Hand-over after the visit to a group of medical practices

They want a compact benchtop swing-out centrifuge with six places, so that they can spin blood and urine on site. The layers must lie square across the tube. Plan for 3,000 a year.

**Tubes**
- 15 ml conical: 16.9 mm across, 120 long over its 22 mm cap, about 22 g full.
- Blood tubes 13 x 100 and 13 x 75, with 16 mm caps.
- At least 2,200 g at the tip of the 15 ml tube and 1,500 g at the tip of the shortest blood tube.

**Place**
- Shut, and without the mains plug: at most 450 deep and 380 wide.
- Wall cupboards hang 580 above the bench, and the lid must open fully beneath them.
- One person carries it: 14 kg at most.
- 220 to 240 V through an IEC 60320 C14 inlet; rooms at 5 to 35 °C.

**Safety and use**
- The lid can't be opened while the rotor turns. It stays locked if the mains fails, yet staff must still be able to fetch the samples by hand.
- Locked, the lid withstands a 100 N tug at its front edge.
- It shuts with at most 40 N at that edge. Open, it stands by itself and takes a careless 20 N push there.
- If a full 15 ml tube is loaded without a partner, the machine stops itself.
- A burst at top speed stays inside (IEC 61010-2-020).
- A broken tube must not wet anything live. Staff wipe the machine with neutral cleaner or 70% ethanol.

**The maker** builds laboratory equipment. Assembly is by hand, and the sheet shop bends with a single inside radius of 2 mm.

## Design

## What the tubes dictate

Swung level at 60° spacing, 22 mm caps touch when their tops come within 11 / tan 30° = 19 mm of the axis. A 120 mm tube therefore can't have its tip inside 139 mm. I put the liquid's tip at about 140 mm.

At 140 mm, 2,200 g needs 3,750 rpm. I choose 4,000 rpm (419 rad/s): 419² x 0.140 / 9.81 = 2,500 g. The 13 x 75 tube's tip lies at 97 mm and gets about 1,730 g.

An unpartnered 15 ml tube, with its mass at about 90 mm, pulls 0.022 x 0.09 x 419² = 350 N round and round. The machine weighs about 118 N, so a rigidly mounted drive would throw it about.

## Four choices

| Question | Taken | Rejected, and why |
|---|---|---|
| Buckets at rest | Leaning at 45° | Upright: they would end 60 mm below the top of the motor's cover. Lifting rotor and lid by that much takes the opening lid to 590 mm, above the 580 allowed |
| Burst protection | 1 mm bowl with a 2 x 45 steel band | 3 mm bowl throughout: 0.15 m² x 2 mm more steel, less the band, adds 1.7 kg, mostly where no bucket strikes |
| Drive mounting | Soft mounts and a heavy plate | Rigid: the 350 N above |
| Lid lock | Sprung hook, drawn by a solenoid pulse | Holding magnet: lets go when the mains fails |

## Stacking the drive under a low lid

The motor stands 39 mm up through the bowl's floor, which keeps the rotor low. The bowl is 298 inside. A bucket ends at a radius of 143.2, leaving 5.8 mm. Above the buckets the bowl necks in to 280 and rises through the deck to 0.8 mm above the rotor's rim.

Spinning takes an estimated 0.2 N m x 419 = 84 W, so I took a 100 W brushless motor on a 24 V, 120 W supply. That they are enough isn't shown: 100 W at the motor's 4,500 rpm is 100 / 471 = 0.21 N m, only 6% more. The drag must be measured, and a stronger motor and supply chosen if it is higher.

## Letting the rotor find its own centre

Motor and rotor sit on a steel disc, 160 x 20 and 3.1 kg, on three mounts of 4 N/mm in shear. With 5.3 kg in all, the sideways critical speed is √(12,000 / 5.3) = 48 rad/s, or 450 rpm. Without the disc it would be about 700 rpm. The rocking one I estimate at 1,050 rpm. Both lie far below working speed.

At 1.2 mm of sway the disc presses a switch and the drive is cut. I estimate that 11 g of mismatch does this. The bowl's pillars stop the disc after 1.7 mm towards a pillar, or 2.4 mm between two.

## Buckets that swing through the wall

The rotor is a moulded cup, 130 across, with six windows. A closed top ring carries the hoop load. Each bucket's 11 mm trunnions drop into open seats and bear on the inside of the wall at speed. I estimate 650 N per bucket and a peak of 34 MPa in the trunnion's root.

The brass hub sits on a 40° cone. Its slope, tan 20° = 0.36, is above normal friction, so it lets go by itself. The shaft turns so that starting tightens the nut.

## A lock that power can only open

The striker pushes the hook aside, and a spring returns it into the striker's eye. The pull then runs straight over the hook's pivot, so tugging doesn't open it. The seal and the lid's springs already load the hook with about 15 N, and a 100 N tug at the edge adds 104 N, so it bears about 120 N. Its 6 x 3 neck stands 8 mm beside that line: 120 x 8 / 18 + 120 / 18 = 60 MPa. The lock's frame is pressed up against the shell, so this pull doesn't load its screws.

Two switches in series, lid down and hook home, enable the drive. A cord with a red pull draws the same hook by hand.

Two springs balance the lid at 29°. It stops at 99°, past upright, on a flat land that pushes back on a lever of about 7 mm. A 20 N push gives 20 x 325 / 7 = 930 N, shared by two 5 mm pins.

## Keeping blood and air away from the mains

Air enters through slots outside the seal, crosses the hollow lid to the rotor's middle, and leaves by eight 7 mm holes. A duct and hose take it, with any spray it carries, out through the floor. A rubber boot closes the gap round the motor. A gutter under the striker's slot leads drips to a drain. A separate fan cools motor and supply. The keys lie under an unbroken film.

## Pieces, materials and processes

| Pieces | Material | Process | What it asks |
|---|---|---|---|
| Shells, lid skin, liner, duct | ABS V0 | Injection moulding | Even walls, draft, slides for side openings |
| Rotor, buckets | PA6-GF30 | Injection moulding; rotor over its hub | A land under the rotor for balancing holes |
| Adapters; sight glass | PP; PC | Injection moulding | Drafted cores |
| Gasket, motor boot | EPDM | Rubber moulding | Thin lips |
| Bowl | DC01, powder-coated | Spinning | Split mandrel for the neck; holes drilled afterwards |
| Guard ring | DC01 | Rolled and welded | One seam |
| Base plate, lock frame | Galvanised DX51D | Laser and bend | 2 mm sheet, one inside radius |
| Striker, hook | Stainless 304 | Laser; striker bent | Tumbled edges |
| Hub, hook bush; hinge pins; motor plate | Brass; stainless 303; S235 | Turning | Bar stock |
| Lid springs; hook spring | Stainless 301; 304 | Coiling | Legs clear of the pins |
| Panel film and foil | PET | Die cutting | Wide webs |

At 3,000 a year moulds suit the shaped plastic pieces, while the sheet parts need no press tools. Motor, supply, fan, inlet, solenoid, switches, isolators, feet and fasteners are bought.

## Order of assembly

1. Screw the motor to its disc. Fit the base plate with supply, board, mounts and pillars, then add the drive.
2. Fit the feet, lower the chassis into the tub, and fit inlet and hose.
3. Wrap and weld the guard ring round the bowl, powder-coat the two and seal on the duct. Set the bowl on its pillars and fit the boot.
4. Build the lid, pin it to the upper shell, then add gasket, display board, lock, film and foil.
5. Plug the cables, thread the cord and close the shells. The bowl's screws are tightened once the gasket has centred it.
6. Fit rotor, nut, buckets and adapters.

## Check against the brief

- **Six places, three tube sizes:** met. Six blood tubes of one size need six adapters alike, so the box holds six long and six short ones; the four long and two short ones drawn are one mixed load.
- **2,200 and 1,500 g:** met, about 2,500 and 1,730 g.
- **Layers square across the tube:** to be tested. The buckets can swing the 45° to level, with 2.5° to spare, but they lean again at rest, where loose layers may slide. How gently to brake and how soon to take the tubes out must be worked out before release.
- **450 x 380 shut:** met, about 408 x 340. The open lid leans some 50 mm behind the housing, so the machine can't stand against a wall.
- **580 with the lid open:** met, about 530 as it passes upright.
- **14 kg:** met, 12 kg.
- **Mains and C14 inlet:** met; the inlet is rated 250 V and the supply takes 100 to 240 V.
- **5 to 35 °C:** to be tested at full speed.
- **Locked while turning and without mains:** missed in one case. The spring holds the hook without mains, and the motor's Hall pulses are to keep the solenoid off while it turns. But the red pull opens the lid at any speed; the hook's switch then cuts the drive, and the rotor still coasts. A hand could then reach the turning rotor, so before release the pull must go behind a cover that only a tool opens, marked to wait until the sight glass shows the rotor at rest. Still to be worked out are its fixing to the curved front and the room inside it, as the pull drops by up to 4.8 mm when the hook turns. To unlock, the solenoid gives 18 N against an estimated 12 N, a thin margin to be tested.
- **Samples by hand:** to be tested; I estimate up to 14 N on the pull.
- **100 N tug:** to be tested. The hook is strong enough: its 60 MPa, even doubled at the inner corner, stays below the 205 MPa or so at which 304 yields. The striker's screws in plastic are the doubt.
- **Shutting with 40 N:** to be tested, estimated at 31 N, most of it from the gasket.
- **Open lid, 20 N push:** missed forwards. It stands by its own weight, but less than 1 N forwards starts it closing. Before release it needs a catch at 99° that holds 20 N x 0.325 m = 6.5 N m and gives way below 40 N at the edge; the plastic round the pins may have to carry that too. Its place and spring are still to be worked out: 20 mm from the hinge's axis it would have to hold 6.5 / 0.02 = 325 N. The model doesn't yet have this catch or the cover over the red pull. A rearward push is to be tested on the plastic round the pins.
- **Stops with an unpartnered 15 ml tube:** to be tested. 22 g is twice the estimated trip, but a lone small blood tube may not trip it. Against the stops between two pillars, the rotor would use almost all of its 5.8 mm. Whether it still clears the bowl with tolerances has to be worked out; if not, a further stop midway between each two pillars would cut the 2.4 mm to 1.7 / cos 22.5° = 1.8 mm.
- **Burst:** to be tested. The band covers the full height of the swung buckets, but the air holes pierce it.
- **Spills:** to be tested. The chamber isn't aerosol-tight.
- **Ethanol:** to be tested on the stressed ABS and PC.

design.py (build123d, millimetres) builds the pieces and their assembly, and ends with product, the parts list, where each made piece names the folder of its shop programs. Its other words: bodies: what moves as one, the first standing still; joins: how the copies of a body hold; joints: a tree, each at 0 in the pose drawn; after: joints that move first; stops: copies that meet at the end of a range; couples: gears, screws, belts and cables; followers: pushed along until they touch; springs: their two ends; cables: drawn only; order: each copy with the way it comes from, and how far; show: about six seconds of the product at work; along: threaded on before the wire is fixed; bends: pressed aside as the other moves; yearly: how many are made in a year; spec: the ratings, loads, sizes and flows of such a product; harnesses: wires and cables with their ends, holds and runs, cut to length. Part 1 of 2:

FILE: design.py
"""Benchtop swing-out centrifuge for six tubes. The rotor's axis is z; the panel faces -x, the hinge +x."""

from functools import cache
from math import comb, cos, pi, radians, sin, sqrt, tan

from build123d import *


# Housing. A row: z, share of the seam's or deck's bow, front, rear, half width, fullness at the front and at the rear.
WALL, LID_WALL = 3, 2.5
FLOOR, SEAM, DECK, BULGE = 10, 83, 191, 0.05
WAIST = (231, 176.5, 170, 4.4, 5.7)
LOWER = ((FLOOR, 0, 173, 146, 144, 4.3, 5.4), (27, 0.1, 207, 163.5, 160, 4.3, 5.2), (52, 0.45, 221, 171, 167.5, 4.4, 5.5),
         (SEAM, 1, *WAIST), (162, 0, 245, 179, 174, 4.4, 5.7))
UPPER = ((55, 0, 234, 179, 172, 4.4, 5.7), (SEAM, 1, *WAIST), (118, 0.7, 221.5, 172.5, 168, 4.25, 5.7),
         (158, 0.35, 196, 169, 163.5, 5, 5.7), (216, 0, 159, 162, 149, 6, 5.7))
SEAM_BAND = ((60, 0, *WAIST), (140, 0, *WAIST))
SEAT_Z, SEAT_R, MOUTH_R = 190.5, 148, 145
FEET = [(x, y) for x in (-113, 113) for y in (-112, 112)]
TOWERS, TOWER_DROP = [(x, y) for x in (-134, 134) for y in (-102, 102)], 24
VENT_PITCH, VENT_COUNT, TALL_VENTS = 6.2, 23, 11
INLET = Plane(Pos(169, -57, 60) * Rot(Z=-3.5) * Rot(Y=9) * Plane.YZ.location)
INLET_PANEL = 2.5  # the wall is thinned to this at the inlet's catches
CORD_HOLE, PULL_TRAVEL = Vector(-208, -90, 42), 4.8
DRAIN, OUTLET = (-159, 67), (132, 70)  # in the floor, for the lock's gutter and the chamber's air

# Mains switch: depths from the rocker's pivot
ROCKER_U, ROCKER_TURN, STEM_R, STEM_END, TIP_R, TIP_LENGTH = -14, 18, 2.5, 13, 1.5, 7
CREST, CREST_SLOPE, CONTACT_HALF, SWITCH_FLOOR = 14, 15, 4.5, 17
TIP_DEPTH = (CREST * cos(radians(CREST_SLOPE)) - TIP_R) / cos(radians(CREST_SLOPE + ROCKER_TURN / 2)) + TIP_R
STEM = Pos(ROCKER_U, 0) * Rot(X=ROCKER_TURN / 2)

# Lid, drawn shut
LID = ((188, 0, 171, 163, 153, 5.4, 6.2), (218, 1.2, 170, 162, 152, 5.4, 6.2), (222, 0, 163, 147, 151, 4.6, 5),
       (229, 0, 128, 50, 127, 4, 4), (232.5, 0, 95, -35, 35, 2.5, 2.5))  # control rows of the dome
BAND = [(-174, 200), (-172, 216), (-162, 227), (-130, 235), (-70, 238), (0, 236), (60, 232), (120, 226), (147, 221.5), (158, 215), (162, 204), (163.5, 192)]
BAND_FRONT, BAND_REAR = 82, 69
LID_GAP, LINER_GAP, DISH_TOP, DISH_R = 2.5, 4.5, 220, 459
LID_SCREWS = [(x, s * y) for x, y in ((-141, 78), (-78, 135), (82, 133), (137, 76)) for s in (-1, 1)]
LID_SLOTS = [(97, 116, 134), (105.5, 109, 133), (114, 99, 130), (122.5, 89, 125), (131, 90, 118), (139.5, 93, 109)]
GLASS_R, GLASS_Z = 19, 227
HINGE_X, HINGE_Z, BLOCK_HALF, BLOCK_R, BLOCK_LEAN, NOTCH_R = 153.5, 204, 59, 8.4, 16, 10
CHEEK = 5.5
LID_OPEN, LID_MOST = 29, 99
PIN_D, PIN_FROM, PIN_LENGTH, CLIP_Y = 5, 23.5, 42, 29
PIN_BORE, PIN_END = PIN_D + 0.2, PIN_FROM + PIN_LENGTH + 0.4
ALONG_HINGE = [Plane((HINGE_X, 0, HINGE_Z), x_dir=(0, 0, 1), z_dir=(0, s, 0)).location for s in (-1, 1)]
WIRE, COIL_R, COIL_PITCH, COILS, SHELL_LEG, LID_LEG, WOUND = 1.8, 4.2, 1.9, 10, 16, 26, 71  # the springs balance the lid at LID_OPEN
COIL_TURN = 360 * COILS + 90 - LID_OPEN
COIL_LENGTH = COIL_PITCH * COIL_TURN / 360
SPRING_Y = [y + COIL_LENGTH / 2 for y in (-41, 41)]

# Panel: u to the user's right, v up the slope
PANEL = Plane((-169, 0, 212), x_dir=(0, -1, 0), z_dir=(-cos(radians(30)), 0, sin(radians(30))))
PLATEAU = [(80, 10), (73, -46), (62, -86), (45, -109), (0, -118)]
FOIL, FOIL_T, FILM_T = [(72, -14), (68.5, -46), (58.5, -84), (43, -106.5), (0, -115)], 0.2, 0.15
KEYS = [(u, -73) for u in (-38, -16, 16, 38)] + [(u, -91) for u in (-27, -9, 9, 27)]
LAMPS = [(49, -36 - 4.5 * k) for k in range(6)]
KEY_D, KEY_TRAVEL, LCD_V = 14, 0.3, -47
BOARD_T, BOARD_DEPTH, LCD_PIN = 1.6, 11, (-40, 4)
PANEL_SCREWS = [(-56, -42), (56, -42), (-52, -88), (52, -88), (0, -82)]

# Chamber and rotor
BOWL_R, BOWL_T, BOWL_Z, BOWL_TOP, BOWL_BLEND, BOWL_HOLE = 149, 1, 89, 194.8, 35, 52
BOWL_FIXING = 5  # with play: the screws are tightened last, once the gasket has centred the bowl
NECK_R, SHOULDER_Z = 140, 179  # the bowl narrows and rises through the deck, past the rotor's rim
AIR_HOLES, AIR_Z, AIR_D = [18.8 - 9.4 * k for k in range(8)], 158, 7
GUARD_Z, GUARD_H, GUARD_T = 140, 45, 2
GUARD_R = BOWL_R + BOWL_T + GUARD_T
DUCT_WALL, DUCT_DEPTH, DUCT_Z, SPOUT, HOSE_D, HOSE_GRIP = 1.8, 7.3, 146, (149, 70), 19, 15
ROTOR_Z, ROTOR_TOP, ROTOR_R, RIM_R, WINDOW_R = 148, 194, 59, 65, 14.5
BOSS_Z, ROTOR_FLOOR, LAND_R, LAND_Z = ROTOR_Z - 4, ROTOR_Z + 4, 42, ROTOR_Z - 3
PLACES = [45 + 60 * k for k in range(6)]
PIVOT_R, PIVOT_Z, TRUNNION_R, REST, SWING = 43, 171, 5.5, 45, 47.5
SPIN_R, COLLAR_R, BUCKET_MOUTH, TUBE_TOP = 140, 12.3, 7, 20.2
BUCKET_FLOOR = PIVOT_R - SPIN_R - 1.2  # the caps of 15 ml tubes clear each other when swung out
HUB_Z, HUB_TOP, NOSE_R, DRIVE_Z = 133, 161, 9, 141.5
SHAFT_R, CONE_R, CONE_TOP, CONE_ANGLE = 6, 4.25, 158, 20  # 40 degrees included, so that it releases by itself

# Chassis
PLATE_Z, SHEET = 17, 2
PLATE_TOP = PLATE_Z + SHEET
MOUNT_H, MOTOR_PLATE_T, MOTOR_PLATE_R, MOTOR_R, MOTOR_TOP = 20, 20, 80, 40, 128
SWAY, PILLAR_FLATS = 1.7, 8  # the pillars stop the swaying plate before a bucket can reach the bowl
MOTOR_Z = PLATE_TOP + MOUNT_H + MOTOR_PLATE_T
MOUNTS = [(56 * cos(radians(a)), 56 * sin(radians(a))) for a in (0, 120, 240)]
MOTOR_SCREWS = [(x, y) for x in (-20, 20) for y in (-20, 20)]
PILLAR_TURNS, PILLAR_R = (45, 135, 225, 315), MOTOR_PLATE_R + SWAY + PILLAR_FLATS / 2
PILLARS = [(PILLAR_R * cos(radians(a)), PILLAR_R * sin(radians(a))) for a in PILLAR_TURNS]
SUPPLY_Y = -115
SUPPLY_SCREWS = [(x, SUPPLY_Y + y) for x in (-42, 42) for y in (-16, 16)]
MAIN_X, MAIN_Z, MAIN_HOLES = -141, PLATE_Z + 8, [(x, y) for x in (-31, 31) for y in (-49, 49)]
EARTH = (95, -40)
FAN_X, FAN_Z = 126, 56
FAN_SCREWS = [(y, FAN_Z + z) for y in (-20, 20) for z in (-20, 20)]
SWITCH_HOLES, SWITCH_T, LEVER_AT = (-4.75, 4.75), 6.4, (7.5, 7)
LEVER_FREE, LEVER_SET, LEVER_HOME = 18, 9.5, 1  # a switch closes as its lever passes 5 degrees
WOBBLE_SWITCH = Plane((-SWITCH_T / 2, MOTOR_PLATE_R + 10.35, 48.5), x_dir=(0, 0, 1), z_dir=(1, 0, 0))  # trips at 1.2 of sway

# Lock: u to the user's right, v up from the hook's pivot
LOCK = Plane((-156.5, 0, 150), x_dir=(0, -1, 0), z_dir=(-1, 0, 0))
LOCK_TOP, LOCK_SCREWS = 186, [(-162.5, y) for y in (-74, 74)]
HOOK_LIFT, HOOK_T, HOOK_TURN, HOOK_CORD, HOOK_STOP, STOP_BORE = 1.5, 3, 10, -40, (-6.5, -22), 2.97
PLUNGER_V, PLUNGER_LIFT, SOLENOID_U, SOLENOID_SCREWS = -32, 12, 22, (32, 58)
STROKE = -PLUNGER_V * tan(radians(HOOK_TURN))
STRIKER_X, STRIKER_TIP, EYE_Z, STRIKER_TOP = LOCK.origin.X - HOOK_LIFT - HOOK_T / 2, 176, 181, 218.5
BLADE_FRONT, BLADE_REAR = STRIKER_X - 5, STRIKER_X + 6
STRIKER_SCREWS = [(-155, 9), (-155, 26), (-135, 9)]
LID_SWITCH = LOCK.location * Pos(6, STRIKER_TIP - 7.85 - LOCK.origin.Z)
HOOK_SWITCH = LOCK.location * Pos(-13.07, -46) * Rot(Z=-90)  # closed only while the hook is home
GUTTER = Plane(LOCK.location * Pos(16, -74, -SHEET) * Rot(Z=5) * Plane.ZY.location)  # falls to the user's left, past the main board

CUT, KEEP = Mode.SUBTRACT, Mode.INTERSECT
UP = (Align.CENTER, Align.CENTER, Align.MIN)


def seam(x):
    """How far the seam bows up at x."""
    return (x + 140) ** 2 / 2640


def deck(x):
    """How far the deck rises toward the panel at x."""
    return 19.5 * ((170 - x) / 340) ** 4


def outline(points):
    """A face through corners (x, y), or (x, y, radius) where one is rounded."""
    with BuildSketch() as s:
        Polygon(*[p[:2] for p in points], align=None)
        for x, y, r in (p for p in points if len(p) == 3):
            fillet(s.vertices().sort_by_distance((x, y, 0))[0], r)
    return s.face()


def prism(plane, points, start, end):
    return Solid.extrude(plane.offset(start) * outline(points), plane.z_dir * (end - start))


def turned(points):
    return Solid.revolve(Plane.XZ * outline(points), 360, Axis.Z)


def post(at, z0, z1, d0, d1=None):
    return Pos(*at) * turned([(0, z0), (d0 / 2, z0), ((d1 or d0) / 2, z1), (0, z1)])


def block(x0, x1, y0, y1, z0, z1):
    return Pos(min(x0, x1), min(y0, y1), min(z0, z1)) * Solid.make_box(abs(x1 - x0), abs(y1 - y0), abs(z1 - z0))


def wedge(middle, half0, z0, half1, z1):
    """Corners of a drafted rib's or slot's section."""
    return [(middle - half0, z0), (middle + half0, z0), (middle + half1, z1), (middle - half1, z1)]


def elbow(x, z, along, up):
    """Corners of bent sheet: the heel at (x, z), and the signed lengths of its two legs."""
    a, b = x + SHEET * along / abs(along), z + SHEET * up / abs(up)
    return [(x + along, z), (x, z, 2 * SHEET), (x, z + up), (a, z + up), (a, b, SHEET), (x + along, b)]


def switch_slots(place):
    """A microswitch is set in these."""
    with BuildPart() as p:
        with BuildSketch(Plane(place)):
            with Locations([(u, 0) for u in SWITCH_HOLES]):
                SlotOverall(4.4, 2.2, rotation=90)
        extrude(amount=-SHEET)
    return p.part


def ring(row, bow):
    z, share, front, rear, half, n_front, n_rear = row
    for k in range(48):
        c, s = cos(k * pi / 24), sin(k * pi / 24)
        n = n_front if c > 0 else n_rear
        u, v = (-w * (abs(c) ** n + abs(s) ** n) ** (-1 / n) for w in (c, s))
        x = (rear - front) / 2 + (rear + front) / 2 * u * (1 - BULGE * v * v)
        yield Vector(x, half * v * (1 - BULGE * u * u), z + share * bow(x))


def blend(rows, count=14):
    """Rows on the Bezier curve that the control rows span."""
    n = len(rows) - 1
    weights = [[comb(n, k) * (i / count) ** k * (1 - i / count) ** (n - k) for k in range(n + 1)] for i in range(count + 1)]
    return tuple(tuple(sum(w * v for w, v in zip(each, column)) for column in zip(*rows)) for each in weights)


@cache
def hull(rows, bow, wall=0):
    """The smooth body through the rows, or the room that lies a wall inside it."""
    rings, wires = [list(ring(row, bow)) for row in rows], []
    for i, points in enumerate(rings):
        low, high = rings[max(i - 1, 0)], rings[min(i + 1, len(rings) - 1)]
        out = [(points[(k + 1) % 48] - points[k - 1]).cross(high[k] - low[k]).normalized() for k in range(48)]
        if i in (0, len(rings) - 1):
            level = round(out[12].Z)
            out = [Vector(n.X * (1 - abs(level) / 2), n.Y * (1 - abs(level) / 2), level) for n in out]
        wires.append(Wire([Edge.make_spline([p - n * wall for p, n in zip(points, out)], periodic=True, parameters=list(range(49)))]))
    return Solid.make_loft(wires)


def above(z, bow):
    """All that lies over the seam's or deck's curve, set at the height z."""
    with BuildPart() as p:
        with BuildSketch(Plane.XZ.offset(-300)):
            with BuildLine():
                curve = Spline([(x, z + bow(x)) for x in range(-300, 301, 25)])
                Polyline(curve @ 1, (300, 400), (-300, 400), curve @ 0)
            make_face()
        extrude(amount=600)
    return p.part


def shield(points, grow=0):
    """The panel's outline, from its right half."""
    right = [(u * (1 + grow / 70), v - 2 * grow * (v / 118) ** 2) for u, v in points]
    with BuildSketch() as s:
        with BuildLine():
            curve = Spline([(-u, v) for u, v in right[:-1]] + right[::-1])
            Line(curve @ 1, curve @ 0)
        make_face()
    return s.face()


def plateau(wall=0):
    """The raised field that carries the panel."""
    with BuildPart() as p:
        loft([PANEL.offset(-wall - deep) * shield(PLATEAU, deep - wall / 2) for deep in (0, 16)])
        add(above(DECK - wall - 0.2, deck), mode=CUT)
        if not wall:
            fillet(p.faces().sort_by(Axis(PANEL.origin, PANEL.z_dir))[-1].edges(), 3)
    return p.part


def scoop(wall=0):
    """The gasket's seat, which widens into the rising deck at the front."""
    with BuildPart() as p:
        add(post((0, 0), SEAT_Z - wall, 215, 2 * SEAT_R + 0.6 + 1.2 * wall, 2 * SEAT_R + 1.4 + 1.2 * wall))
        add(Pos(-22, 0) * turned([(0, 193.5 - wall), (132 + 0.5 * wall, 193.5 - wall, 12 + wall), (144 + 1.2 * wall, 215), (0, 215)]))
    return p.part


def hinge_block(wall=0):
    """The block rises out of the housing's back wall. Its flat back is the open lid's stop."""
    r, lean = BLOCK_R - wall, radians(BLOCK_LEAN)
    corner = HINGE_X + r * (1 - sin(lean)) / cos(lean)
    with BuildPart() as p:
        add(prism(Plane.XZ, [(HINGE_X - r - 0.4, 184), (HINGE_X - r, HINGE_Z + r, r - 0.2), (corner, HINGE_Z + r, r),
                             (corner + (HINGE_Z + r - 184) * tan(lean), 184)], -70, 70))
        add(prism(Plane.YZ, wedge(0, BLOCK_HALF + 0.2 - 1.7 * wall, 180, BLOCK_HALF - 0.3 - 1.7 * wall, 214), 130, 180), mode=KEEP)
        add(post((0, 0), 180, 215, 2 * SEAT_R + 1 + 1.2 * wall, 2 * SEAT_R + 2 + 1.2 * wall), mode=CUT)
        add(hull(UPPER, seam, wall + 0.2), mode=KEEP)
    return p.part


def lid_notch(less=0):
    """The lid's room for the block, whose slanted face lies flat on the block's back at LID_MOST, and the relief of its heel."""
    slant = radians(BLOCK_LEAN + LID_MOST - 90)
    x, z = HINGE_X + (NOTCH_R * cos(slant) - BLOCK_R) / sin(slant), HINGE_Z + NOTCH_R
    with BuildPart() as p:
        add(prism(Plane.XZ, [(HINGE_X - 12, 180), (HINGE_X - 12, z), (x, z), (x + 50, z + 50 * tan(slant)), (x + 50, 180)], -70, 70))
        add(prism(Plane.YZ, wedge(0, BLOCK_HALF + 0.8 - less, 180, BLOCK_HALF - less, 244), 130, 210), mode=KEEP)
        add(prism(Plane.XZ, [(HINGE_X - 4, DECK - less), (HINGE_X + 46, DECK + 20 - less), (HINGE_X + 46, DECK - less)], -190, 190))
    return p.part


def upper_body(wall=0):
    with BuildPart() as p:
        add(hull(UPPER, seam, wall))
        add(above(DECK - wall, deck), mode=CUT)
        if not wall:
            fillet(p.faces().sort_by(Axis.Z)[-1].edges(), 4)
        add([plateau(wall), hinge_block(wall)])
        add(scoop(wall), mode=CUT)
    return p.part


@cache
def lid_body(wall=0):
    """The dome with its raised band."""
    with BuildPart() as p:
        with BuildSketch(Plane.XZ.offset(-100)):
            with BuildLine():
                crown = Spline(BAND, mode=Mode.PRIVATE)
                curve = Spline([Vector(q) + crown.tangent_at(Vector(q)).rotate(Axis.Z, -90) * wall for q in BAND])
                Line(curve @ 1, curve @ 0)
            make_face()
        extrude(amount=200)
        add(prism(Plane.XY, [(x, s * (y - wall)) for x, y, s in ((-180, BAND_FRONT, -1), (180, BAND_REAR, -1), (180, BAND_REAR, 1), (-180, BAND_FRONT, 1))], 190, 250), mode=KEEP)
        fillet(p.edges().filter_by(lambda e: e.length > 300).sort_by(Axis.Z)[-2:], 9 - wall)
        add(hull(blend(LID), deck, wall))
    return p.part


def tower_top(x):
    return DECK + deck(x) - TOWER_DROP


def lid_screw_seat(x):
    return DECK + deck(x) + LINER_GAP + 3.5


def vents():
    row = range(-(VENT_COUNT // 2), VENT_COUNT // 2 + 1)
    slots = [(k, 46 if abs(k) <= TALL_VENTS // 2 else 31, 144, 190) for k in row] + [(k, 28, -230, -184) for k in row]
    return [Pos(0, k * VENT_PITCH) * prism(Plane.YZ, [(-1.8, 5), (1.8, 5), (1.3, top, 1.1), (-1.3, top, 1.1)], x0, x1) for k, top, x0, x1 in slots]


def side_openings():
    """For the mains inlet and the release cord, whose hole narrows inside so that the pull stays out."""
    window = Pos(-8, 0) * (INLET.offset(-2) * outline(wedge(0, 21.15, -12.5, 21.15, 12.5)))
    hole = turned([(0, -10), (1.2, -10), (1.2, -0.5), (2.5, 0.5), (2.5, 80), (0, 80)])
    return [Solid.extrude(window, (80, 0, 0)), Plane(CORD_HOLE, z_dir=(-1, 0, 0)) * hole]


def make_lower_shell():
    with BuildPart() as lip:
        add(hull(SEAM_BAND, seam, 1.6))
        add(above(SEAM - 2, seam), mode=KEEP)
        add(above(SEAM + 2, seam), mode=CUT)
    with BuildPart() as inside:  # screw towers, foot pads and the hose's spigot
        add([Pos(x, y) * turned([(0, 5), (13.3, 5), (12, 26), (7.25, tower_top(x)), (0, tower_top(x))]) for x, y in TOWERS])
        add([post(at, 5, PLATE_Z, 11, 10) for at in FEET] + [post(OUTLET, 5, PLATE_Z + HOSE_GRIP, HOSE_D + 1.1, HOSE_D + 0.5)])
        add(block(-250, 250, -250, 250, 0, 40) - hull(LOWER, seam, WALL / 2), mode=CUT)
    with BuildPart() as p:
        add(hull(LOWER, seam))
        add(above(SEAM - 0.4, seam), mode=CUT)
        add(lip.part)
        add(hull(LOWER, seam, WALL), mode=CUT)
        add(inside.part)
        add([post(at, 5, tower_top(at[0]) - WALL, 20.5, 9.5) for at in TOWERS], mode=CUT)
        add([post(at, 5, 190, 4.5) for at in TOWERS] + [post(at, 5, 20, 4.8, 4.4) for at in FEET], mode=CUT)
        add([post(OUTLET, 5, 40, HOSE_D - 3, HOSE_D - 3.6), post(DRAIN, 5, 20, 5.5, 5)], mode=CUT)
        add(INLET * block(-22.5, 22.5, -13.5, 13.5, -2, 0))
        add(INLET * prism(Plane.YZ, [(-8, -5), (-6, -INLET_PANEL), (5, -INLET_PANEL), (24, -5)], -22.4, 22.4), mode=CUT)
        add(vents() + side_openings(), mode=CUT)
    return p.part


def level_with(u, v):
    """A place in the panel's wall, facing the way that the mould's slide draws."""
    return Plane.YZ.location * Pos(Plane.YZ.to_local_coords(PANEL.from_local_coords((u, v, -WALL / 2))))


def make_upper_shell(drilled=True):
    with BuildPart() as rebate:
        add(hull(SEAM_BAND, seam, 1.4))
        add(above(SEAM + 2.3, seam), mode=CUT)
    with BuildPart() as webs:  # pin bearings and spring abutments
        add([prism(Plane.YZ, wedge(s * (CLIP_Y - 1.6), 1.4, 194, 1.6, 214), 140, 170) for s in (-1, 1)])
        add([prism(Plane.YZ, wedge(y, 1.4, 187, 1.6, 210), HINGE_X + COIL_R + WIRE / 2, 170) for y in SPRING_Y])
        add(hinge_block(WALL / 2), mode=KEEP)
    with BuildPart() as p:
        add(upper_body())
        add(above(SEAM + 0.4, seam), mode=KEEP)
        add(upper_body(WALL), mode=CUT)
        add(rebate.part, mode=CUT)
        add(post((0, 0), 180, 200, 2 * MOUTH_R), mode=CUT)
        add(webs.part)
        add(Plane.XZ * post((HINGE_X, HINGE_Z), -70, 70, PIN_D + 0.1), mode=CUT)
        add([prism(Plane.YZ, wedge(y - COIL_LENGTH, 1.2, 186, 1.5, 213), 125, HINGE_X + 6.5) for y in SPRING_Y]
            + [prism(Plane.YZ, wedge(0, 2.1, 188, 2.4, 214), BLADE_FRONT - 2.3, BLADE_REAR + 1.5)], mode=CUT)
        bosses = [(at, tower_top(at[0]), 9, 3.4) for at in TOWERS] + [(at, LOCK_TOP, 7.5, 2.8) for at in LOCK_SCREWS]
        add([post(at, z, DECK + deck(at[0]) - 2, d, d + 0.6) for at, z, d, _ in bosses])
        add([post(at, z, DECK + deck(at[0]) - WALL, pilot, pilot - 0.4) for at, z, _, pilot in bosses], mode=CUT)
        across = Plane(PANEL.origin, x_dir=PANEL.y_dir, z_dir=PANEL.x_dir)
        add([prism(across, [(v - 3.2, -2), (v - 3.2, -BOARD_DEPTH), (v + 3, -BOARD_DEPTH), (v + 19.5, -2)], u - 2.9, u + 2.9) for u, v in PANEL_SCREWS])
        if drilled:
            add([PANEL * post(at, -BOARD_DEPTH, 1, 2.3) for at in PANEL_SCREWS], mode=CUT)
        add([PANEL * post(at, -0.6, 0.2, KEY_D - 3, KEY_D + 1) for at in KEYS], mode=CUT)  # dishes that the film flexes into
        add([level_with(*at) * post((0, 0), -5, 5, 5.7, 5.5) for at in KEYS]  # under the film
            + [level_with(0, LCD_V) * block(-45, 45, -13, 13, -10, 10), level_with(LAMPS[0][0], LCD_V) * block(-1.5, 1.5, -12, 12, -10, 10)], mode=CUT)
    return p.part


def make_lid_skin(drilled=True):
    screws = [(at, lid_screw_seat(at[0]) + 2) for at in LID_SCREWS] + [(at, STRIKER_TOP) for at in STRIKER_SCREWS]
    with BuildPart() as inside:  # hinge cheeks, bosses, and ribs for the striker, the springs and the stop
        add(prism(Plane.XZ, [(HINGE_X - 45, 226), (HINGE_X - 5, HINGE_Z - 9, 7), (170, HINGE_Z - 9), (170, 226)], -70, 70))
        add(prism(Plane.YZ, wedge(0, BLOCK_HALF + CHEEK, 190, BLOCK_HALF + CHEEK + 0.4, 227), 100, 180), mode=KEEP)
        add(prism(Plane.YZ, wedge(0, BLOCK_HALF + 0.6, 190, BLOCK_HALF + 0.2, 227), 100, 180), mode=CUT)
        with BuildSketch(Plane((HINGE_X - 34, 0, 190))):
            Rectangle(40, 2 * BLOCK_HALF + 6.6)
        extrude(amount=37, taper=0.7, mode=CUT)
        add([post(at, z, z + 30, 6.2, 6.8) for at, z in screws])
        across, along = (wedge(middle, 0.7, STRIKER_TOP + 1, 0.9, 240) for middle in STRIKER_SCREWS[0])
        add([prism(Plane.XZ, across, -55, 40), prism(Plane.YZ, along, -175, -110)])
        add([post(at, z, z + 30, 2.4, 1.85) for at, z in screws], mode=CUT)
        add(prism(Plane.XZ, wedge(HINGE_X - LID_LEG + 3, 0.8, HINGE_Z + COIL_R + WIRE / 2, 1.1, 230), -BLOCK_HALF - 4, BLOCK_HALF + 4))
        add([prism(Plane.YZ, wedge(s * y, 0.7, HINGE_Z + NOTCH_R, 0.9, 230), 110, 160) for y in (10, 26, 40, 47, 55) for s in (-1, 1)])
        add(prism(Plane.XZ, wedge(HINGE_X + 4, 6, HINGE_Z + NOTCH_R, 12, 222), -BLOCK_HALF - 3, BLOCK_HALF + 3))
        add(post((0, 0), GLASS_Z + 2, 240, 2 * GLASS_R + 5, 2 * GLASS_R + 5.5))
        add(lid_body(LID_WALL / 2), mode=KEEP)
    with BuildPart() as p:
        add(lid_body())
        add(above(DECK + LID_GAP, deck), mode=KEEP)
        add(lid_body(LID_WALL), mode=CUT)
        add(inside.part)
        add(lid_notch(), mode=CUT)
        if drilled:
            add([at * turned([(0, 50), (PIN_BORE / 2, 50), (PIN_BORE / 2, PIN_END), (0, PIN_END + 0.3 * PIN_BORE)]) for at in ALONG_HINGE], mode=CUT)
        add(post((0, 0), GLASS_Z, 240, 2 * GLASS_R + 0.7, 2 * GLASS_R + 0.3), mode=CUT)
    return p.part


def over_liner(depth):
    """All that lies over the liner's face, or over a level at some depth in it."""
    with BuildPart() as p:
        add(above(DECK + LINER_GAP + depth, deck))
        add(post((0, 0), 192 + 1.3 * depth, 217 + 1.3 * depth, 280, 340))
        with BuildSketch(Plane.XZ):
            with Locations((0, DISH_TOP - DISH_R)):
                Circle(DISH_R + depth)
            Polygon((0, 180), (160, 180), (160, 230), (0, 230), align=None, mode=KEEP)
        revolve(mode=CUT)
    return p.part


def make_lid_liner():
    with BuildPart() as p:
        add(lid_body(LID_WALL + 0.5))
        add(over_liner(LID_WALL), mode=CUT)
        seats = [(at, lid_screw_seat(at[0])) for at in LID_SCREWS]
        add([post(at, z - 9, z + 2, 10.4) for at, z in seats])
        add(over_liner(0), mode=KEEP)
        add([post(at, z - 8, z, 6.4) + post(at, z, z + 3, 3.2) for at, z in seats], mode=CUT)
        add(post((0, 0), DISH_TOP + 1, GLASS_Z, 2 * GLASS_R + 2.4, 2 * GLASS_R + 2))
        add(post((0, 0), DISH_TOP - 2, GLASS_Z, 2 * GLASS_R - 3.4, 2 * GLASS_R - 3), mode=CUT)
        air_way = prism(Plane.YZ, wedge(0, 11, DISH_TOP + 2.4, 11.2, GLASS_Z + 1), -25, 25)  # from the slots to the rotor's eye
        add([air_way, Rot(Z=90) * air_way], mode=CUT)
        with BuildSketch(Plane.XY.offset(DECK)):
            for x, start, end in LID_SLOTS:
                with Locations((x, (start + end) / 2), (x, -(start + end) / 2)):
                    SlotOverall(end - start, 2.6, rotation=90)
        extrude(amount=12, mode=CUT)
        add(block(HINGE_X - 10.5, 180, -BLOCK_HALF - CHEEK - 1, BLOCK_HALF + CHEEK + 1, 180, 220), mode=CUT)
        add(block(BLADE_FRONT - 0.7, BLADE_REAR + 0.7, -1.7, 1.7, 190, 220), mode=CUT)
    return p.part


def make_sight_glass():
    with BuildPart() as p:
        add(turned([(0, 9), (GLASS_R - 2.2, 9, 1), (GLASS_R - 2, 0), (GLASS_R + 3, 0), (GLASS_R + 3, 2), (GLASS_R, 2), (GLASS_R - 0.2, 11, 2.5), (0, 11)]))
    return p.part


def make_striker():
    end, web = STRIKER_SCREWS[-1][0] + 5, STRIKER_TOP - 9.5  # the foot inside the lid
    with BuildPart() as p:
        add(prism(Plane.YZ, elbow(-SHEET / 2, STRIKER_TOP, 8, STRIKER_TIP - STRIKER_TOP), BLADE_FRONT, end))
        add(prism(Plane.XZ, [(BLADE_REAR, STRIKER_TIP), (BLADE_REAR, web, 1.5), (end, web), (end, STRIKER_TIP)], -2, 2), mode=CUT)
        fillet(p.edges().filter_by(Axis.Y).group_by(Axis.Z)[0], 1)
        add(prism(Plane.XY, [(BLADE_FRONT, 7), (end, 7), (end, 14, 3), (end - 20, 31, 3), (BLADE_FRONT, 31, 2)], STRIKER_TOP - SHEET, STRIKER_TOP))
        add([post(at, 210, 220, 3.2) for at in STRIKER_SCREWS], mode=CUT)
        add(prism(Plane.XZ, [(*c, 0.5) for c in wedge(STRIKER_X, 2.7, EYE_Z, 2.7, EYE_Z + 9)], -2, 2), mode=CUT)
    return p.part


def make_hinge_pin():
    r, groove = PIN_D / 2, CLIP_Y - PIN_FROM  # groove for a DIN 6799 clip
    with BuildPart() as p:
        add(turned([(0, 0), (r, 0), (r, groove), (2, groove), (2, groove + 0.8), (r, groove + 0.8), (r, PIN_LENGTH - 0.6), (r - 0.6, PIN_LENGTH), (0, PIN_LENGTH)]))
    return p.part


def make_lid_spring():
    with BuildPart() as p:
        add(turned(wedge(COIL_R, WIRE / 2, -WIRE / 2, WIRE / 2, COIL_LENGTH + WIRE / 2)))
        add(Plane.XZ * post((COIL_R, 0), 0, SHELL_LEG, WIRE - 0.02))
        add(Rot(Z=COIL_TURN) * (Plane.XZ * post((COIL_R, COIL_LENGTH), -LID_LEG, 0, WIRE - 0.02)))
    return p.part


def make_gasket():  # 70 Shore A
    low = SEAT_Z - WALL
    foot = [(NECK_R + 0.5, SEAT_Z + 1.8), (NECK_R + 0.5, SEAT_Z), (MOUTH_R - 1.6, low + 0.5), (MOUTH_R, low - 1.5), (MOUTH_R + 2, low - 1.5), (MOUTH_R + 2, low)]
    with BuildPart() as p:  # its foot grips the deck's edge and seals round the bowl's neck
        add(turned([*foot, (MOUTH_R, low), (MOUTH_R, SEAT_Z), (SEAT_R, SEAT_Z), (SEAT_R, 194.8, 3), (137.8, 201.2), (136.9, 199.7), (145.2, 193.8), (145.2, SEAT_Z + 1.8)]))
    return p.part


def bowl_profile(out=0):
    """Corners of the bowl's inside, or of the face that lies so far outside it."""
    z, shoulder = BOWL_Z + BOWL_T - out, SHOULDER_Z + out * tan(pi / 8)
    return [(0, z), (BOWL_R + out, z, BOWL_BLEND + out), (BOWL_R + out, shoulder, 4 + out), (NECK_R + out, shoulder + BOWL_R - NECK_R, 5 - out), (NECK_R + out, BOWL_TOP), (0, BOWL_TOP)]


def air_holes(d):
    return [Rot(Z=a) * (Plane.YZ * post((0, AIR_Z), 140, 155, d)) for a in AIR_HOLES]


def make_bowl():
    with BuildPart() as p:
        add(turned(bowl_profile(BOWL_T)))
        add(turned(bowl_profile()), mode=CUT)
        add([post((0, 0), 80, 95, 2 * BOWL_HOLE)] + [post(at, 80, 95, BOWL_FIXING) for at in PILLARS], mode=CUT)
        add(air_holes(AIR_D), mode=CUT)
    return p.part


def make_guard_ring():
    with BuildPart() as p:
        add(turned(wedge(GUARD_R - GUARD_T / 2, GUARD_T / 2, GUARD_Z, GUARD_T / 2, GUARD_Z + GUARD_H)))
        add(air_holes(AIR_D + 2), mode=CUT)
    return p.part


def duct_body(wall=0):
    """A channel round the air holes, whose floor falls to the spout."""
    r, start, end = GUARD_R + DUCT_DEPTH - wall, -123 + wall, SPOUT[1] + 13 - wall
    with BuildPart() as p:
        for x, draft in ((80, 0), (165, 1)):
            with BuildSketch(Plane.YZ.offset(x)):
                Polygon((start + draft, DUCT_Z + 4 + wall + draft), (end - draft, DUCT_Z - 1 + wall + draft), (end - draft, 178 - wall - draft),
                        (start + draft, 178 - wall - draft), align=None)
        loft(ruled=True)
        add(post((0, 0), 130, 190, 2 * r) + block(0, r, 0, 100, 130, 190), mode=KEEP)
    return p.part


def make_air_duct():  # leads the chamber's air and spills past the electrics
    with BuildPart() as p:
        add(post((0, 0), GUARD_Z + 1, 182, 2 * (GUARD_R + DUCT_WALL)))
        add(block(0, 160, -128, SPOUT[1] + 18, 130, 190), mode=KEEP)
        add([duct_body(), post(SPOUT, DUCT_Z - HOSE_GRIP - 6, DUCT_Z + 1, HOSE_D + 0.5, HOSE_D + 1.1)])
        add([duct_body(DUCT_WALL), post((0, 0), 130, 190, 2 * GUARD_R), post(SPOUT, 120, DUCT_Z + 4, HOSE_D - 3, HOSE_D - 3.6)], mode=CUT)
    return p.part


def make_boot():  # its neck is stretched over the motor's boss
    floor, r = BOWL_Z + BOWL_T, BOWL_HOLE
    with BuildPart() as p:
        add(turned([(14.3, MOTOR_TOP + 0.8), (14.3, MOTOR_TOP + 2.8), (r - 3, MOTOR_TOP + 2.8, 12), (r + 0.5, floor + 2), (r + 6, floor + 2), (r + 6, floor - 0.25),
                    (r + 0.3, floor - 0.25), (r + 0.3, BOWL_Z), (r + 1.2, BOWL_Z), (r - 0.5, BOWL_Z - 3), (r - 1.6, BOWL_Z - 3), (r - 5, MOTOR_TOP + 0.8, 9)]))
    return p.part


def cone(r):
    """The place on the rotor's seat that has this radius."""
    return r, CONE_TOP - (r - CONE_R) / tan(radians(CONE_ANGLE))


def make_hub():
    with BuildPart() as p:
        add(turned([(SHAFT_R, HUB_Z), (NOSE_R, HUB_Z), (NOSE_R, BOSS_Z), (11, BOSS_Z), (11, ROTOR_FLOOR - 3), (10, ROTOR_FLOOR - 3), (10, ROTOR_FLOOR), (14, ROTOR_FLOOR),
                    (14, HUB_TOP - 0.5), (13.5, HUB_TOP), (CONE_R, HUB_TOP), cone(CONE_R), cone(SHAFT_R)]))
        # Two ramps turn the shaft's cross pin into its slot; while the hub stands on their crests, the nut finds no thread
        add(prism(Plane.YZ, [(0.5 - NOSE_R, HUB_Z), (NOSE_R - 0.5, HUB_Z), (0, HUB_Z + NOSE_R - 0.5)], -15, 15), mode=CUT)
        add(block(-15, 15, -1.6, 1.6, HUB_Z, DRIVE_Z + 2), mode=CUT)
    return p.part


def make_rotor(drilled=True):
    back, floor = PIVOT_R + TRUNNION_R + 0.1, ROTOR_FLOOR
    front, bed = PIVOT_R - TRUNNION_R - 0.3, (PIVOT_Z - TRUNNION_R - 0.1, TRUNNION_R + 0.05)
    sill, lintel = PIVOT_R + PIVOT_Z - COLLAR_R * sqrt(2), PIVOT_Z + COLLAR_R + 0.7
    with BuildPart() as cradle:
        add(prism(Plane.XZ, [(front - 3.9, floor - 1), (front - 3.4, PIVOT_Z + 1.2, 1), (front - 0.1, PIVOT_Z + 1.2, 1), (front, *bed),
                             (back, *bed), (back + 0.4, ROTOR_TOP), (ROTOR_R, ROTOR_TOP), (ROTOR_R, floor - 1)], -20, 20))
        add(post((0, 0), ROTOR_Z, ROTOR_TOP, 2 * ROTOR_R - 4), mode=KEEP)
        add(prism(Plane.YZ, wedge(0, WINDOW_R + 3.8, ROTOR_Z, WINDOW_R + 3.3, ROTOR_TOP), 30, 60), mode=KEEP)
    with BuildPart() as window:
        add(prism(Plane.YZ, wedge(0, WINDOW_R - 0.1, PIVOT_Z - 3, WINDOW_R - 0.4, ROTOR_TOP - 3), back, 60))
        add(prism(Plane.XZ, wedge(back, 5.5, PIVOT_Z - 3, 5, ROTOR_TOP), -20, 20), mode=KEEP)
        add(prism(Plane.YZ, [(-WINDOW_R - 0.3, ROTOR_Z - 1), (WINDOW_R + 0.3, ROTOR_Z - 1), (WINDOW_R - 0.1, lintel, 10),
                             (0.1 - WINDOW_R, lintel, 10)], back, 70))
        add(prism(Plane.YZ, wedge(0, WINDOW_R - 0.4, floor, WINDOW_R, PIVOT_Z + 10), 30, back))
        add(prism(Plane.XZ, [(sill - floor - 1, floor + 1), (back - 1.5, sill - back + 1.5), (back - 1.5, ROTOR_Z), (back, ROTOR_Z), (back, floor + 1)], -10, 10))
    with BuildPart() as p:
        add(turned([(11, BOSS_Z), (14.6, BOSS_Z), (14.8, ROTOR_Z), (ROTOR_R - 0.7, ROTOR_Z, 3), (ROTOR_R, ROTOR_TOP - 3), (RIM_R, ROTOR_TOP - 3), (RIM_R, ROTOR_TOP),
                    (ROTOR_R - 4.4, ROTOR_TOP), (ROTOR_R - 5.1, floor), (10, floor), (10, floor - 3), (11, floor - 3)]))
        add(turned(wedge(LAND_R, 1.9, LAND_Z, 2, ROTOR_Z + 1)))  # balancing land
        if drilled:
            add(Pos(LAND_R, 0) * turned([(0, LAND_Z), (1, LAND_Z), (1, LAND_Z + 1.5), (0, LAND_Z + 2.1)]), mode=CUT)
        with PolarLocations(0, len(PLACES)):
            add(cradle.part)
            add(window.part, mode=CUT)
    return p.part


def make_bucket():  # takes a 15 ml conical tube, 16.9 x 120, between six ribs that keep the bore at 17.2 to 17.5
    tip, cheek = BUCKET_FLOOR, WINDOW_R - 1
    with BuildPart() as p:
        extrude(Plane.XZ * outline([(-7.7, BUCKET_MOUTH), (-7.7, -6), (-2.5, -30), (2.5, -30), (7.7, -6), (7.7, BUCKET_MOUTH)]), cheek, both=True, taper=2)
        add(prism(Plane.YZ, wedge(0, cheek - 3.2, -31, cheek + 2.4, BUCKET_MOUTH), -9, 9), mode=KEEP)
        Cylinder(TRUNNION_R, 2 * WINDOW_R + 6, rotation=(90, 0, 0))  # cored trunnions with rounded roots, on cheeks that spread their load
        fillet(p.edges().filter_by(GeomType.CIRCLE).filter_by_position(Axis.Y, -WINDOW_R, WINDOW_R), 1.2)
        add([Plane.XZ * post((0, 0), s * (cheek - 1), s * (WINDOW_R + 3), 3.7, 4) for s in (-1, 1)], mode=CUT)
        add(turned([(0, tip - 2), (4.2, tip - 2, 1.5), (10.7, tip + 21.5), (11.1, -32), (COLLAR_R, -31), (COLLAR_R, BUCKET_MOUTH - 1), (COLLAR_R - 1, BUCKET_MOUTH), (0, BUCKET_MOUTH)]))
        add(turned([(0, tip), (2.5, tip), (8.7, tip + 22), (9.4, BUCKET_MOUTH - 0.5), (9.9, BUCKET_MOUTH), (0, BUCKET_MOUTH)]), mode=CUT)
        with PolarLocations(0, 6, 30):
            add(prism(Plane.XZ, [(8.6, tip + 21), (8.75, BUCKET_MOUTH - 3), (9.6, BUCKET_MOUTH - 1), (9.6, tip + 21)], -0.8, 0.8))
    return p.part


def make_adapter(tube=100):  # a blood tube 13 x 100 or 13 x 75 stands on its floor
    top, floor = BUCKET_MOUTH + 3, TUBE_TOP - tube
    with BuildPart() as p:
        add(turned([(0, floor - 2), (8.2, floor - 2, 8), (8.55, BUCKET_MOUTH), (COLLAR_R, BUCKET_MOUTH), (COLLAR_R, top),
                    (7.5, top), (6.8, top - 0.7), (6.62, floor, 6.4), (0, floor)]))
    return p.part


def make_base_plate():
    tab = WOBBLE_SWITCH.origin
    half = [(FAN_X - 7, 28), (FAN_X - 7, 125, 10), (70, 138, 20), (-70, 138, 20), (-119, 125, 10), (-119, 70, 5), (-180, 58, 5)]
    with BuildPart() as p:
        add(prism(Plane.XY, half + [(x, -y, *r) for x, y, *r in half[::-1]], PLATE_Z, PLATE_TOP))
        add(block(tab.X - 7, tab.X + 41, tab.Y - 11, tab.Y + 11, 0, 30), mode=CUT)
        add(prism(Plane.XZ, elbow(tab.X, PLATE_Z, -10, 42), -tab.Y - 8, -tab.Y + 8))  # its edge stops the motor plate short of the switch's body
        add(prism(Plane.XZ, elbow(FAN_X + SHEET, PLATE_Z, -10, FAN_Z + 28 - PLATE_Z), -28, 28))
        add([post(at, 0, 30, 4.5) for at in FEET + MOUNTS + PILLARS] + [post(at, 0, 30, 3.4) for at in SUPPLY_SCREWS]
            + [post((MAIN_X + x, y), 0, 30, 4.2) for x, y in MAIN_HOLES] + [post(EARTH, 0, 30, 4)], mode=CUT)
        add([Plane.YZ * post(at, FAN_X, FAN_X + SHEET, d) for at, d in [((0, FAN_Z), 47)] + [(at, 3.4) for at in FAN_SCREWS]], mode=CUT)
        add(switch_slots(WOBBLE_SWITCH.location), mode=CUT)
    return p.part


def make_motor_plate():  # its mass on the soft isolators puts both critical speeds under 1200 rpm
    with BuildPart() as p:
        Cylinder(MOTOR_PLATE_R, MOTOR_PLATE_T, align=UP)
        with Locations(MOUNTS + MOTOR_SCREWS):
            Hole(2.25)
    return p.part


def make_lock_frame():
    top, stop, half = LOCK_TOP - LOCK.origin.Z, STRIKER_TIP - LOCK.origin.Z, LOCK_SCREWS[1][1] + 8
    lip = [tuple(Vector(19, t).rotate(Axis.Z, 30))[:2] for t in (0, SHEET)]
    with BuildPart() as p:
        add(prism(LOCK, [(-half, top - 7), (-half, 14, 5), (-26, -26, 5), (-26, -64), (12, -61), (12, -48, 3), (half, -48, 5), (half, top - 7),
                         (3, top - 7), (2, stop), (-2, stop), (-3, top - 7)], -SHEET, 0))
        add(prism(GUTTER, [(0, 18), (0, 0, 2 * SHEET), *lip, (SHEET, SHEET * sqrt(3), SHEET), (SHEET, 18)], 0, 82))  # catches what drips through the striker's slot
        add([prism(Plane.XZ, elbow(LOCK.origin.X + SHEET, LOCK_TOP, -14, -10), -y - 8, -y + 8) for _, y in LOCK_SCREWS])
        add([post(at, 180, 190, 3.8) for at in LOCK_SCREWS], mode=CUT)
        add([LOCK * post(at, -SHEET, 0, d) for at, d in [((0, 0), 3), (HOOK_STOP, STOP_BORE)] + [((u, PLUNGER_V), 3.4) for u in SOLENOID_SCREWS]], mode=CUT)
        add([switch_slots(LID_SWITCH), switch_slots(HOOK_SWITCH)], mode=CUT)
    return p.part


def make_hook():
    nose, tail = EYE_Z + 0.7 - LOCK.origin.Z, HOOK_CORD - 5
    with BuildPart() as p:
        with BuildSketch():
            add(outline([(3, nose), (3, nose + 1, 0.5), (-3, nose + 8.5, 2), (-11, nose + 8.5, 3), (-11, 0, 5), (-5, -8, 3), (-5, tail, 3), (5, tail, 3),
                         (5, -8, 3), (7, -3, 3), (7, 5, 3), (-5, 9, 2), (-5, nose, 1)]))
            Circle(2.5, mode=CUT)
            with Locations((0, PLUNGER_V)):
                SlotOverall(5.4, 3.2, rotation=90, mode=CUT)
            with Locations((0, HOOK_CORD)):
                Circle(1.5, mode=CUT)
        extrude(amount=HOOK_T)
    return p.part


def make_hook_bush():
    top = HOOK_LIFT + HOOK_T + 0.3
    with BuildPart() as p:
        add(turned([(1.6, 0), (5, 0), (5, HOOK_LIFT), (2.47, HOOK_LIFT), (2.47, top), (1.6, top)]))
    return p.part


def foil_outline():
    with BuildSketch() as s:
        add(shield(FOIL))
        with Locations((0, 1000 - 17)):
            Circle(1000, mode=CUT)
        fillet(s.vertices().group_by(Axis.Y)[-1], 5)
    return s.face()


def make_panel_foil():  # laminated on the film, it frames display, lamps and keys and guides the finger
    with BuildPart() as p:
        with BuildSketch():
            add(foil_outline())
            with Locations((0, LCD_V)):
                RectangleRounded(85, 23, 1, mode=CUT)
            with Locations(KEYS):
                Circle(KEY_D / 2, mode=CUT)
            with Locations(LAMPS):
                Circle(1, mode=CUT)
        extrude(amount=FOIL_T)
    return p.part

def make_panel_film():  # the keypad's unbroken membrane: glued all round, it seals display, lamps and keys, and flexes onto the switches
    with BuildPart() as p:
        extrude(foil_outline(), FILM_T, dir=(0, 0, 1))
    return p.part


def make_display_board():
    with BuildPart() as p:
        add(prism(Plane.XY, wedge(0, 61, -101, 61, -31), 0, BOARD_T))
        with Locations(PANEL_SCREWS):
            Hole(1.6)
    return p.part


def make_main_board():
    with BuildPart() as p:
        Box(72, 108, BOARD_T, align=UP)
        with Locations(MAIN_HOLES):
            Hole(1.6)
    return p.part


# Bought parts


def make_motor():
    with BuildPart() as p:
        add(turned([(0, MOTOR_Z), (MOTOR_R, MOTOR_Z), (MOTOR_R, MOTOR_TOP, 3), (15, MOTOR_TOP), (15, MOTOR_TOP + 3), (6.03, MOTOR_TOP + 3), (6.03, MOTOR_Z + 10), (0, MOTOR_Z + 10)]))
        add([post(at, MOTOR_Z, MOTOR_Z + 8, 4) for at in MOTOR_SCREWS], mode=CUT)
    return p.part


def make_motor_shaft():
    r = SHAFT_R - 0.02
    with BuildPart() as p:
        add(turned([(0, MOTOR_Z + 10), (r, MOTOR_Z + 10), cone(r), cone(CONE_R), (4, CONE_TOP), (4, HUB_TOP + 8), (0, HUB_TOP + 8)]))
        add(Plane.YZ * post((0, DRIVE_Z), -NOSE_R, NOSE_R, 3))
    return p.part


def make_mount():
    with BuildPart() as p:
        Cylinder(7.5, MOUNT_H, align=UP)
        add([post((0, 0), 0, 7, 4), post((0, 0), MOUNT_H - 7, MOUNT_H, 4)], mode=CUT)
    return p.part


def make_pillar():
    high = BOWL_Z - PLATE_TOP
    with BuildPart() as p:
        with BuildSketch():
            RegularPolygon(PILLAR_FLATS / 2, 6, major_radius=False, rotation=30)
        extrude(amount=high)
        add([post((0, 0), 0, 10, 4), post((0, 0), high - 10, high, 4)], mode=CUT)
    return p.part


def make_hose():
    with BuildPart() as p:
        with BuildLine(Plane.XZ.offset(-SPOUT[1])):
            FilletPolyline((OUTLET[0], PLATE_Z), (OUTLET[0], 50), (SPOUT[0], 100), (SPOUT[0], DUCT_Z - 6), radius=80)
        with BuildSketch(Plane.XY.offset(FLOOR + WALL)), Locations(OUTLET):
            Circle(HOSE_D / 2 + 2)
            Circle(HOSE_D / 2, mode=CUT)
        sweep()
    return p.part


def make_foot():
    with BuildPart() as p:
        add(turned([(0, 2), (12, 0), (16, 0), (16, 2, 1), (8, 6, 2), (8, FLOOR), (2, FLOOR), (2, FLOOR + 15), (0, FLOOR + 15)]))
    return p.part


def make_supply():
    with BuildPart() as p:
        add(block(-52, 52, SUPPLY_Y - 31, SUPPLY_Y + 31, PLATE_TOP, PLATE_TOP + 40))
        add([post(at, PLATE_TOP, PLATE_TOP + 5, 3) for at in SUPPLY_SCREWS], mode=CUT)
    return p.part


def make_fan():
    with BuildPart() as p:
        with BuildSketch():
            RectangleRounded(50, 50, 4)
            Circle(23.5, mode=CUT)
            Circle(11)
            with PolarLocations(17, 7):
                Rectangle(15, 4)
            with GridLocations(40, 40, 2, 2):
                Circle(1.7, mode=CUT)
        extrude(amount=10)
    return p.part


def make_inlet():  # IEC 60320 C14, with fuse drawer and switch
    lean = radians(ROCKER_TURN / 2)
    well = wedge(0, STEM_R / cos(lean) + SWITCH_FLOOR * tan(lean), -SWITCH_FLOOR, STEM_R / cos(lean), 0)  # its walls stop the rocker's stem
    with BuildPart() as p:
        add(prism(Plane.XY, [(*c, 2.5) for c in wedge(0, 23, -14, 23, 14)], 0, 2))
        add(block(-21, 21, -12, 12, -20, 0))
        add(prism(Plane.XZ, wedge(0, 21, -8, 21.8, -INLET_PANEL - 0.1), -4, 4))
        add([block(-5, 20, -5.5, 11, -15, 2), block(-19, -9, -9, 9, -6, 2), block(-4, 19, -11, -10.4, 1, 2), block(-4, 19, -7.2, -6.6, 1, 2)], mode=CUT)
        add([prism(Plane.YZ, well, ROCKER_U - 3, ROCKER_U + 3), Plane.YZ * post((0, 0), ROCKER_U - 6.2, ROCKER_U + 6.2, 2.1)], mode=CUT)
        add([block(u - 1, u + 1, v - 2, v + 2, -15, top) for u, v, top in ((0.5, 1, -3), (14.5, 1, -3), (7.5, 5, 0))])
        add([block(u - 0.4, u + 0.4, -2.4, 2.4, -27, -20) for u in (-12, 0, 12)])
    return p.part


def make_rocker():
    with BuildPart() as p:
        add(prism(Plane.YZ, [(-7.5, -3), (7.5, -3), (8, 5), (0, 3), (-8, 2.5)], ROCKER_U - 4.8, ROCKER_U + 4.8))
        add([Plane.YZ * post((0, 0), ROCKER_U - 6, ROCKER_U + 6, 2), STEM * block(-STEM_R, STEM_R, -STEM_R, STEM_R, -STEM_END, 0)])  # pivots and stem
        add(STEM * post((0, 0), -STEM_END, 0, 2 * TIP_R + 0.1), mode=CUT)
    return p.part


def make_rocker_plunger():
    with BuildPart() as p:
        Cylinder(TIP_R, TIP_LENGTH, align=UP)
        fillet(p.edges().sort_by(Axis.Z)[0], TIP_R)
    return p.part


def make_rocker_spring():
    with BuildPart() as p:
        add(turned(wedge(1.2, 0.2, 0, 0.2, TIP_DEPTH - TIP_LENGTH)))
    return p.part


def make_contact_blade():
    end = -CREST - CONTACT_HALF * tan(radians(CREST_SLOPE))
    half = [(CONTACT_HALF, end), (CONTACT_HALF, end - 0.5), (0.4, -CREST - 0.6), (0.4, -SWITCH_FLOOR)]
    with BuildPart() as p:
        add(prism(Plane.YZ, [(0, -CREST), *[(-v, z) for v, z in half], *half[::-1]], ROCKER_U - 3, ROCKER_U + 3))
    return p.part


def make_plug():  # IEC 60320 C13
    with BuildPart() as p:
        for z, wide, high, r in ((2, 26, 17, 3), (20, 24, 16, 4), (34, 16, 14, 6), (46, 12, 12, 5.5)):
            with BuildSketch(Plane.XY.offset(z)):
                RectangleRounded(wide, high, r)
        loft(ruled=True)
        add(block(-12.5, 12.5, -8.25, 8.25, -14, 2))
        add([block(u - 0.98, u + 0.98, v - 2, v + 2, -14, 1) for u, v in ((-7, -1.75), (7, -1.75), (0, 2.25))], mode=CUT)
    return p.part


def make_solenoid():
    with BuildPart() as p:
        add(block(SOLENOID_U, SOLENOID_U + 46, -15, 15, 0, 2 * PLUNGER_LIFT))
        add(Plane.YZ * post((0, PLUNGER_LIFT), SOLENOID_U, 52 + STROKE, 10.1), mode=CUT)
        add([post((u, 0), 0, 4.6, 3) for u in SOLENOID_SCREWS], mode=CUT)
    return p.part


def make_plunger():
    with BuildPart() as p:
        add([Plane.YZ * post((0, PLUNGER_LIFT), -4, 52, 10), Plane.YZ * post((0, PLUNGER_LIFT), 7, 8, 14), post((0, 0), 1, 18, 3)])
    return p.part


def make_hook_spring():
    with BuildPart() as p:
        add(turned(wedge(5.9, 0.35, 0, 0.35, SOLENOID_U - 8)))
    return p.part


def make_microswitch():
    with BuildPart() as p:
        add(block(-9.9, 9.9, -2.9, 7.3, 0, SWITCH_T))
        add([block(u - 0.3, u + 0.3, -6.4, -2.9, 2.2, 4.2) for u in (-8, 0, 8)])
        add([post((u, 0), 0, SWITCH_T, 2.3) for u in SWITCH_HOLES] + [post(LEVER_AT, 1.35, 5.05, 1.7)], mode=CUT)
    return p.part


def make_switch_lever():
    with BuildPart() as p:
        add([post((0, 0), 1.4, 5, 1.6), block(-15.5, 0, 0.5, 0.8, 1.4, 5)])
    return p.part


def make_key_switch():
    with BuildPart() as p:
        Box(6, 6, 3.5, align=UP)
        add(post((0, 0), 1 - KEY_TRAVEL, 4, 3.6), mode=CUT)
    return p.part


def make_key_stem():
    with BuildPart() as p:
        add(post((0, 0), 1, BOARD_DEPTH, 3.5))
    return p.part


def make_display():
    with BuildPart() as p:
        Box(89, 27, BOARD_DEPTH - 0.3, align=UP)
        Box(85, 27, 2.5, align=UP, mode=CUT)  # feet and pins
        add([post((LCD_PIN[0], LCD_PIN[1] - 2.54 * k), 0, 3, 0.7) for k in range(4)])
    return p.part


def make_lamp():  # a flat-topped LED on its spacer
    with BuildPart() as p:
        Box(4, 2.8, BOARD_DEPTH - 4, align=UP)
        Cylinder(1, BOARD_DEPTH - 0.2, align=UP)
    return p.part


def make_tube(length=100):  # blood tube 13 x 100 or 13 x 75
    with BuildPart() as p:
        add(turned([(0, -length), (6.3, -length, 6), (6.3, 0), (5.4, 0), (5.4, 1 - length, 5), (0, 1 - length)]))
    return p.part


def make_cap():
    with BuildPart() as p:
        add(turned([(0, -4), (5.4, -4), (5.4, 0), (6.3, 0), (6.3, -9), (8, -9), (8, 0), (7, 4, 1), (4, 4), (3.5, 2), (0, 2)]))
    return p.part


def make_cord_stop():
    with BuildPart() as p:
        add(turned([(0, 0), (1.7, 0, 0.8), (1.7, -4), (1.2, -4), (1.2, -10), (0, -10)]))
        add(Plane.YZ * post((0, -2), -2, -0.8, 1.6), mode=CUT)
    return p.part


def make_pull():
    with BuildPart() as p:
        add(turned([(0, -10), (1.2, -10), (1.2, -4), (1.7, -4), (2.3, -5), (2.3, -17), (0, -17)]))
    return p.part


def make_screw(d, length, head, high, point=0):
    with BuildPart() as p:
        add(turned([(0, -length), (0.1 * d if point else 0.38 * d, -length), (d / 2, (point or 0.12 * d) - length), (d / 2, 0), (head / 2, 0),
                    (head / 2, high, high / 2), (0, high)]))
        add([Rot(Z=a) * block(-d / 2, d / 2, -d / 8, d / 8, high / 2, high) for a in (0, 90)], mode=CUT)
    return p.part
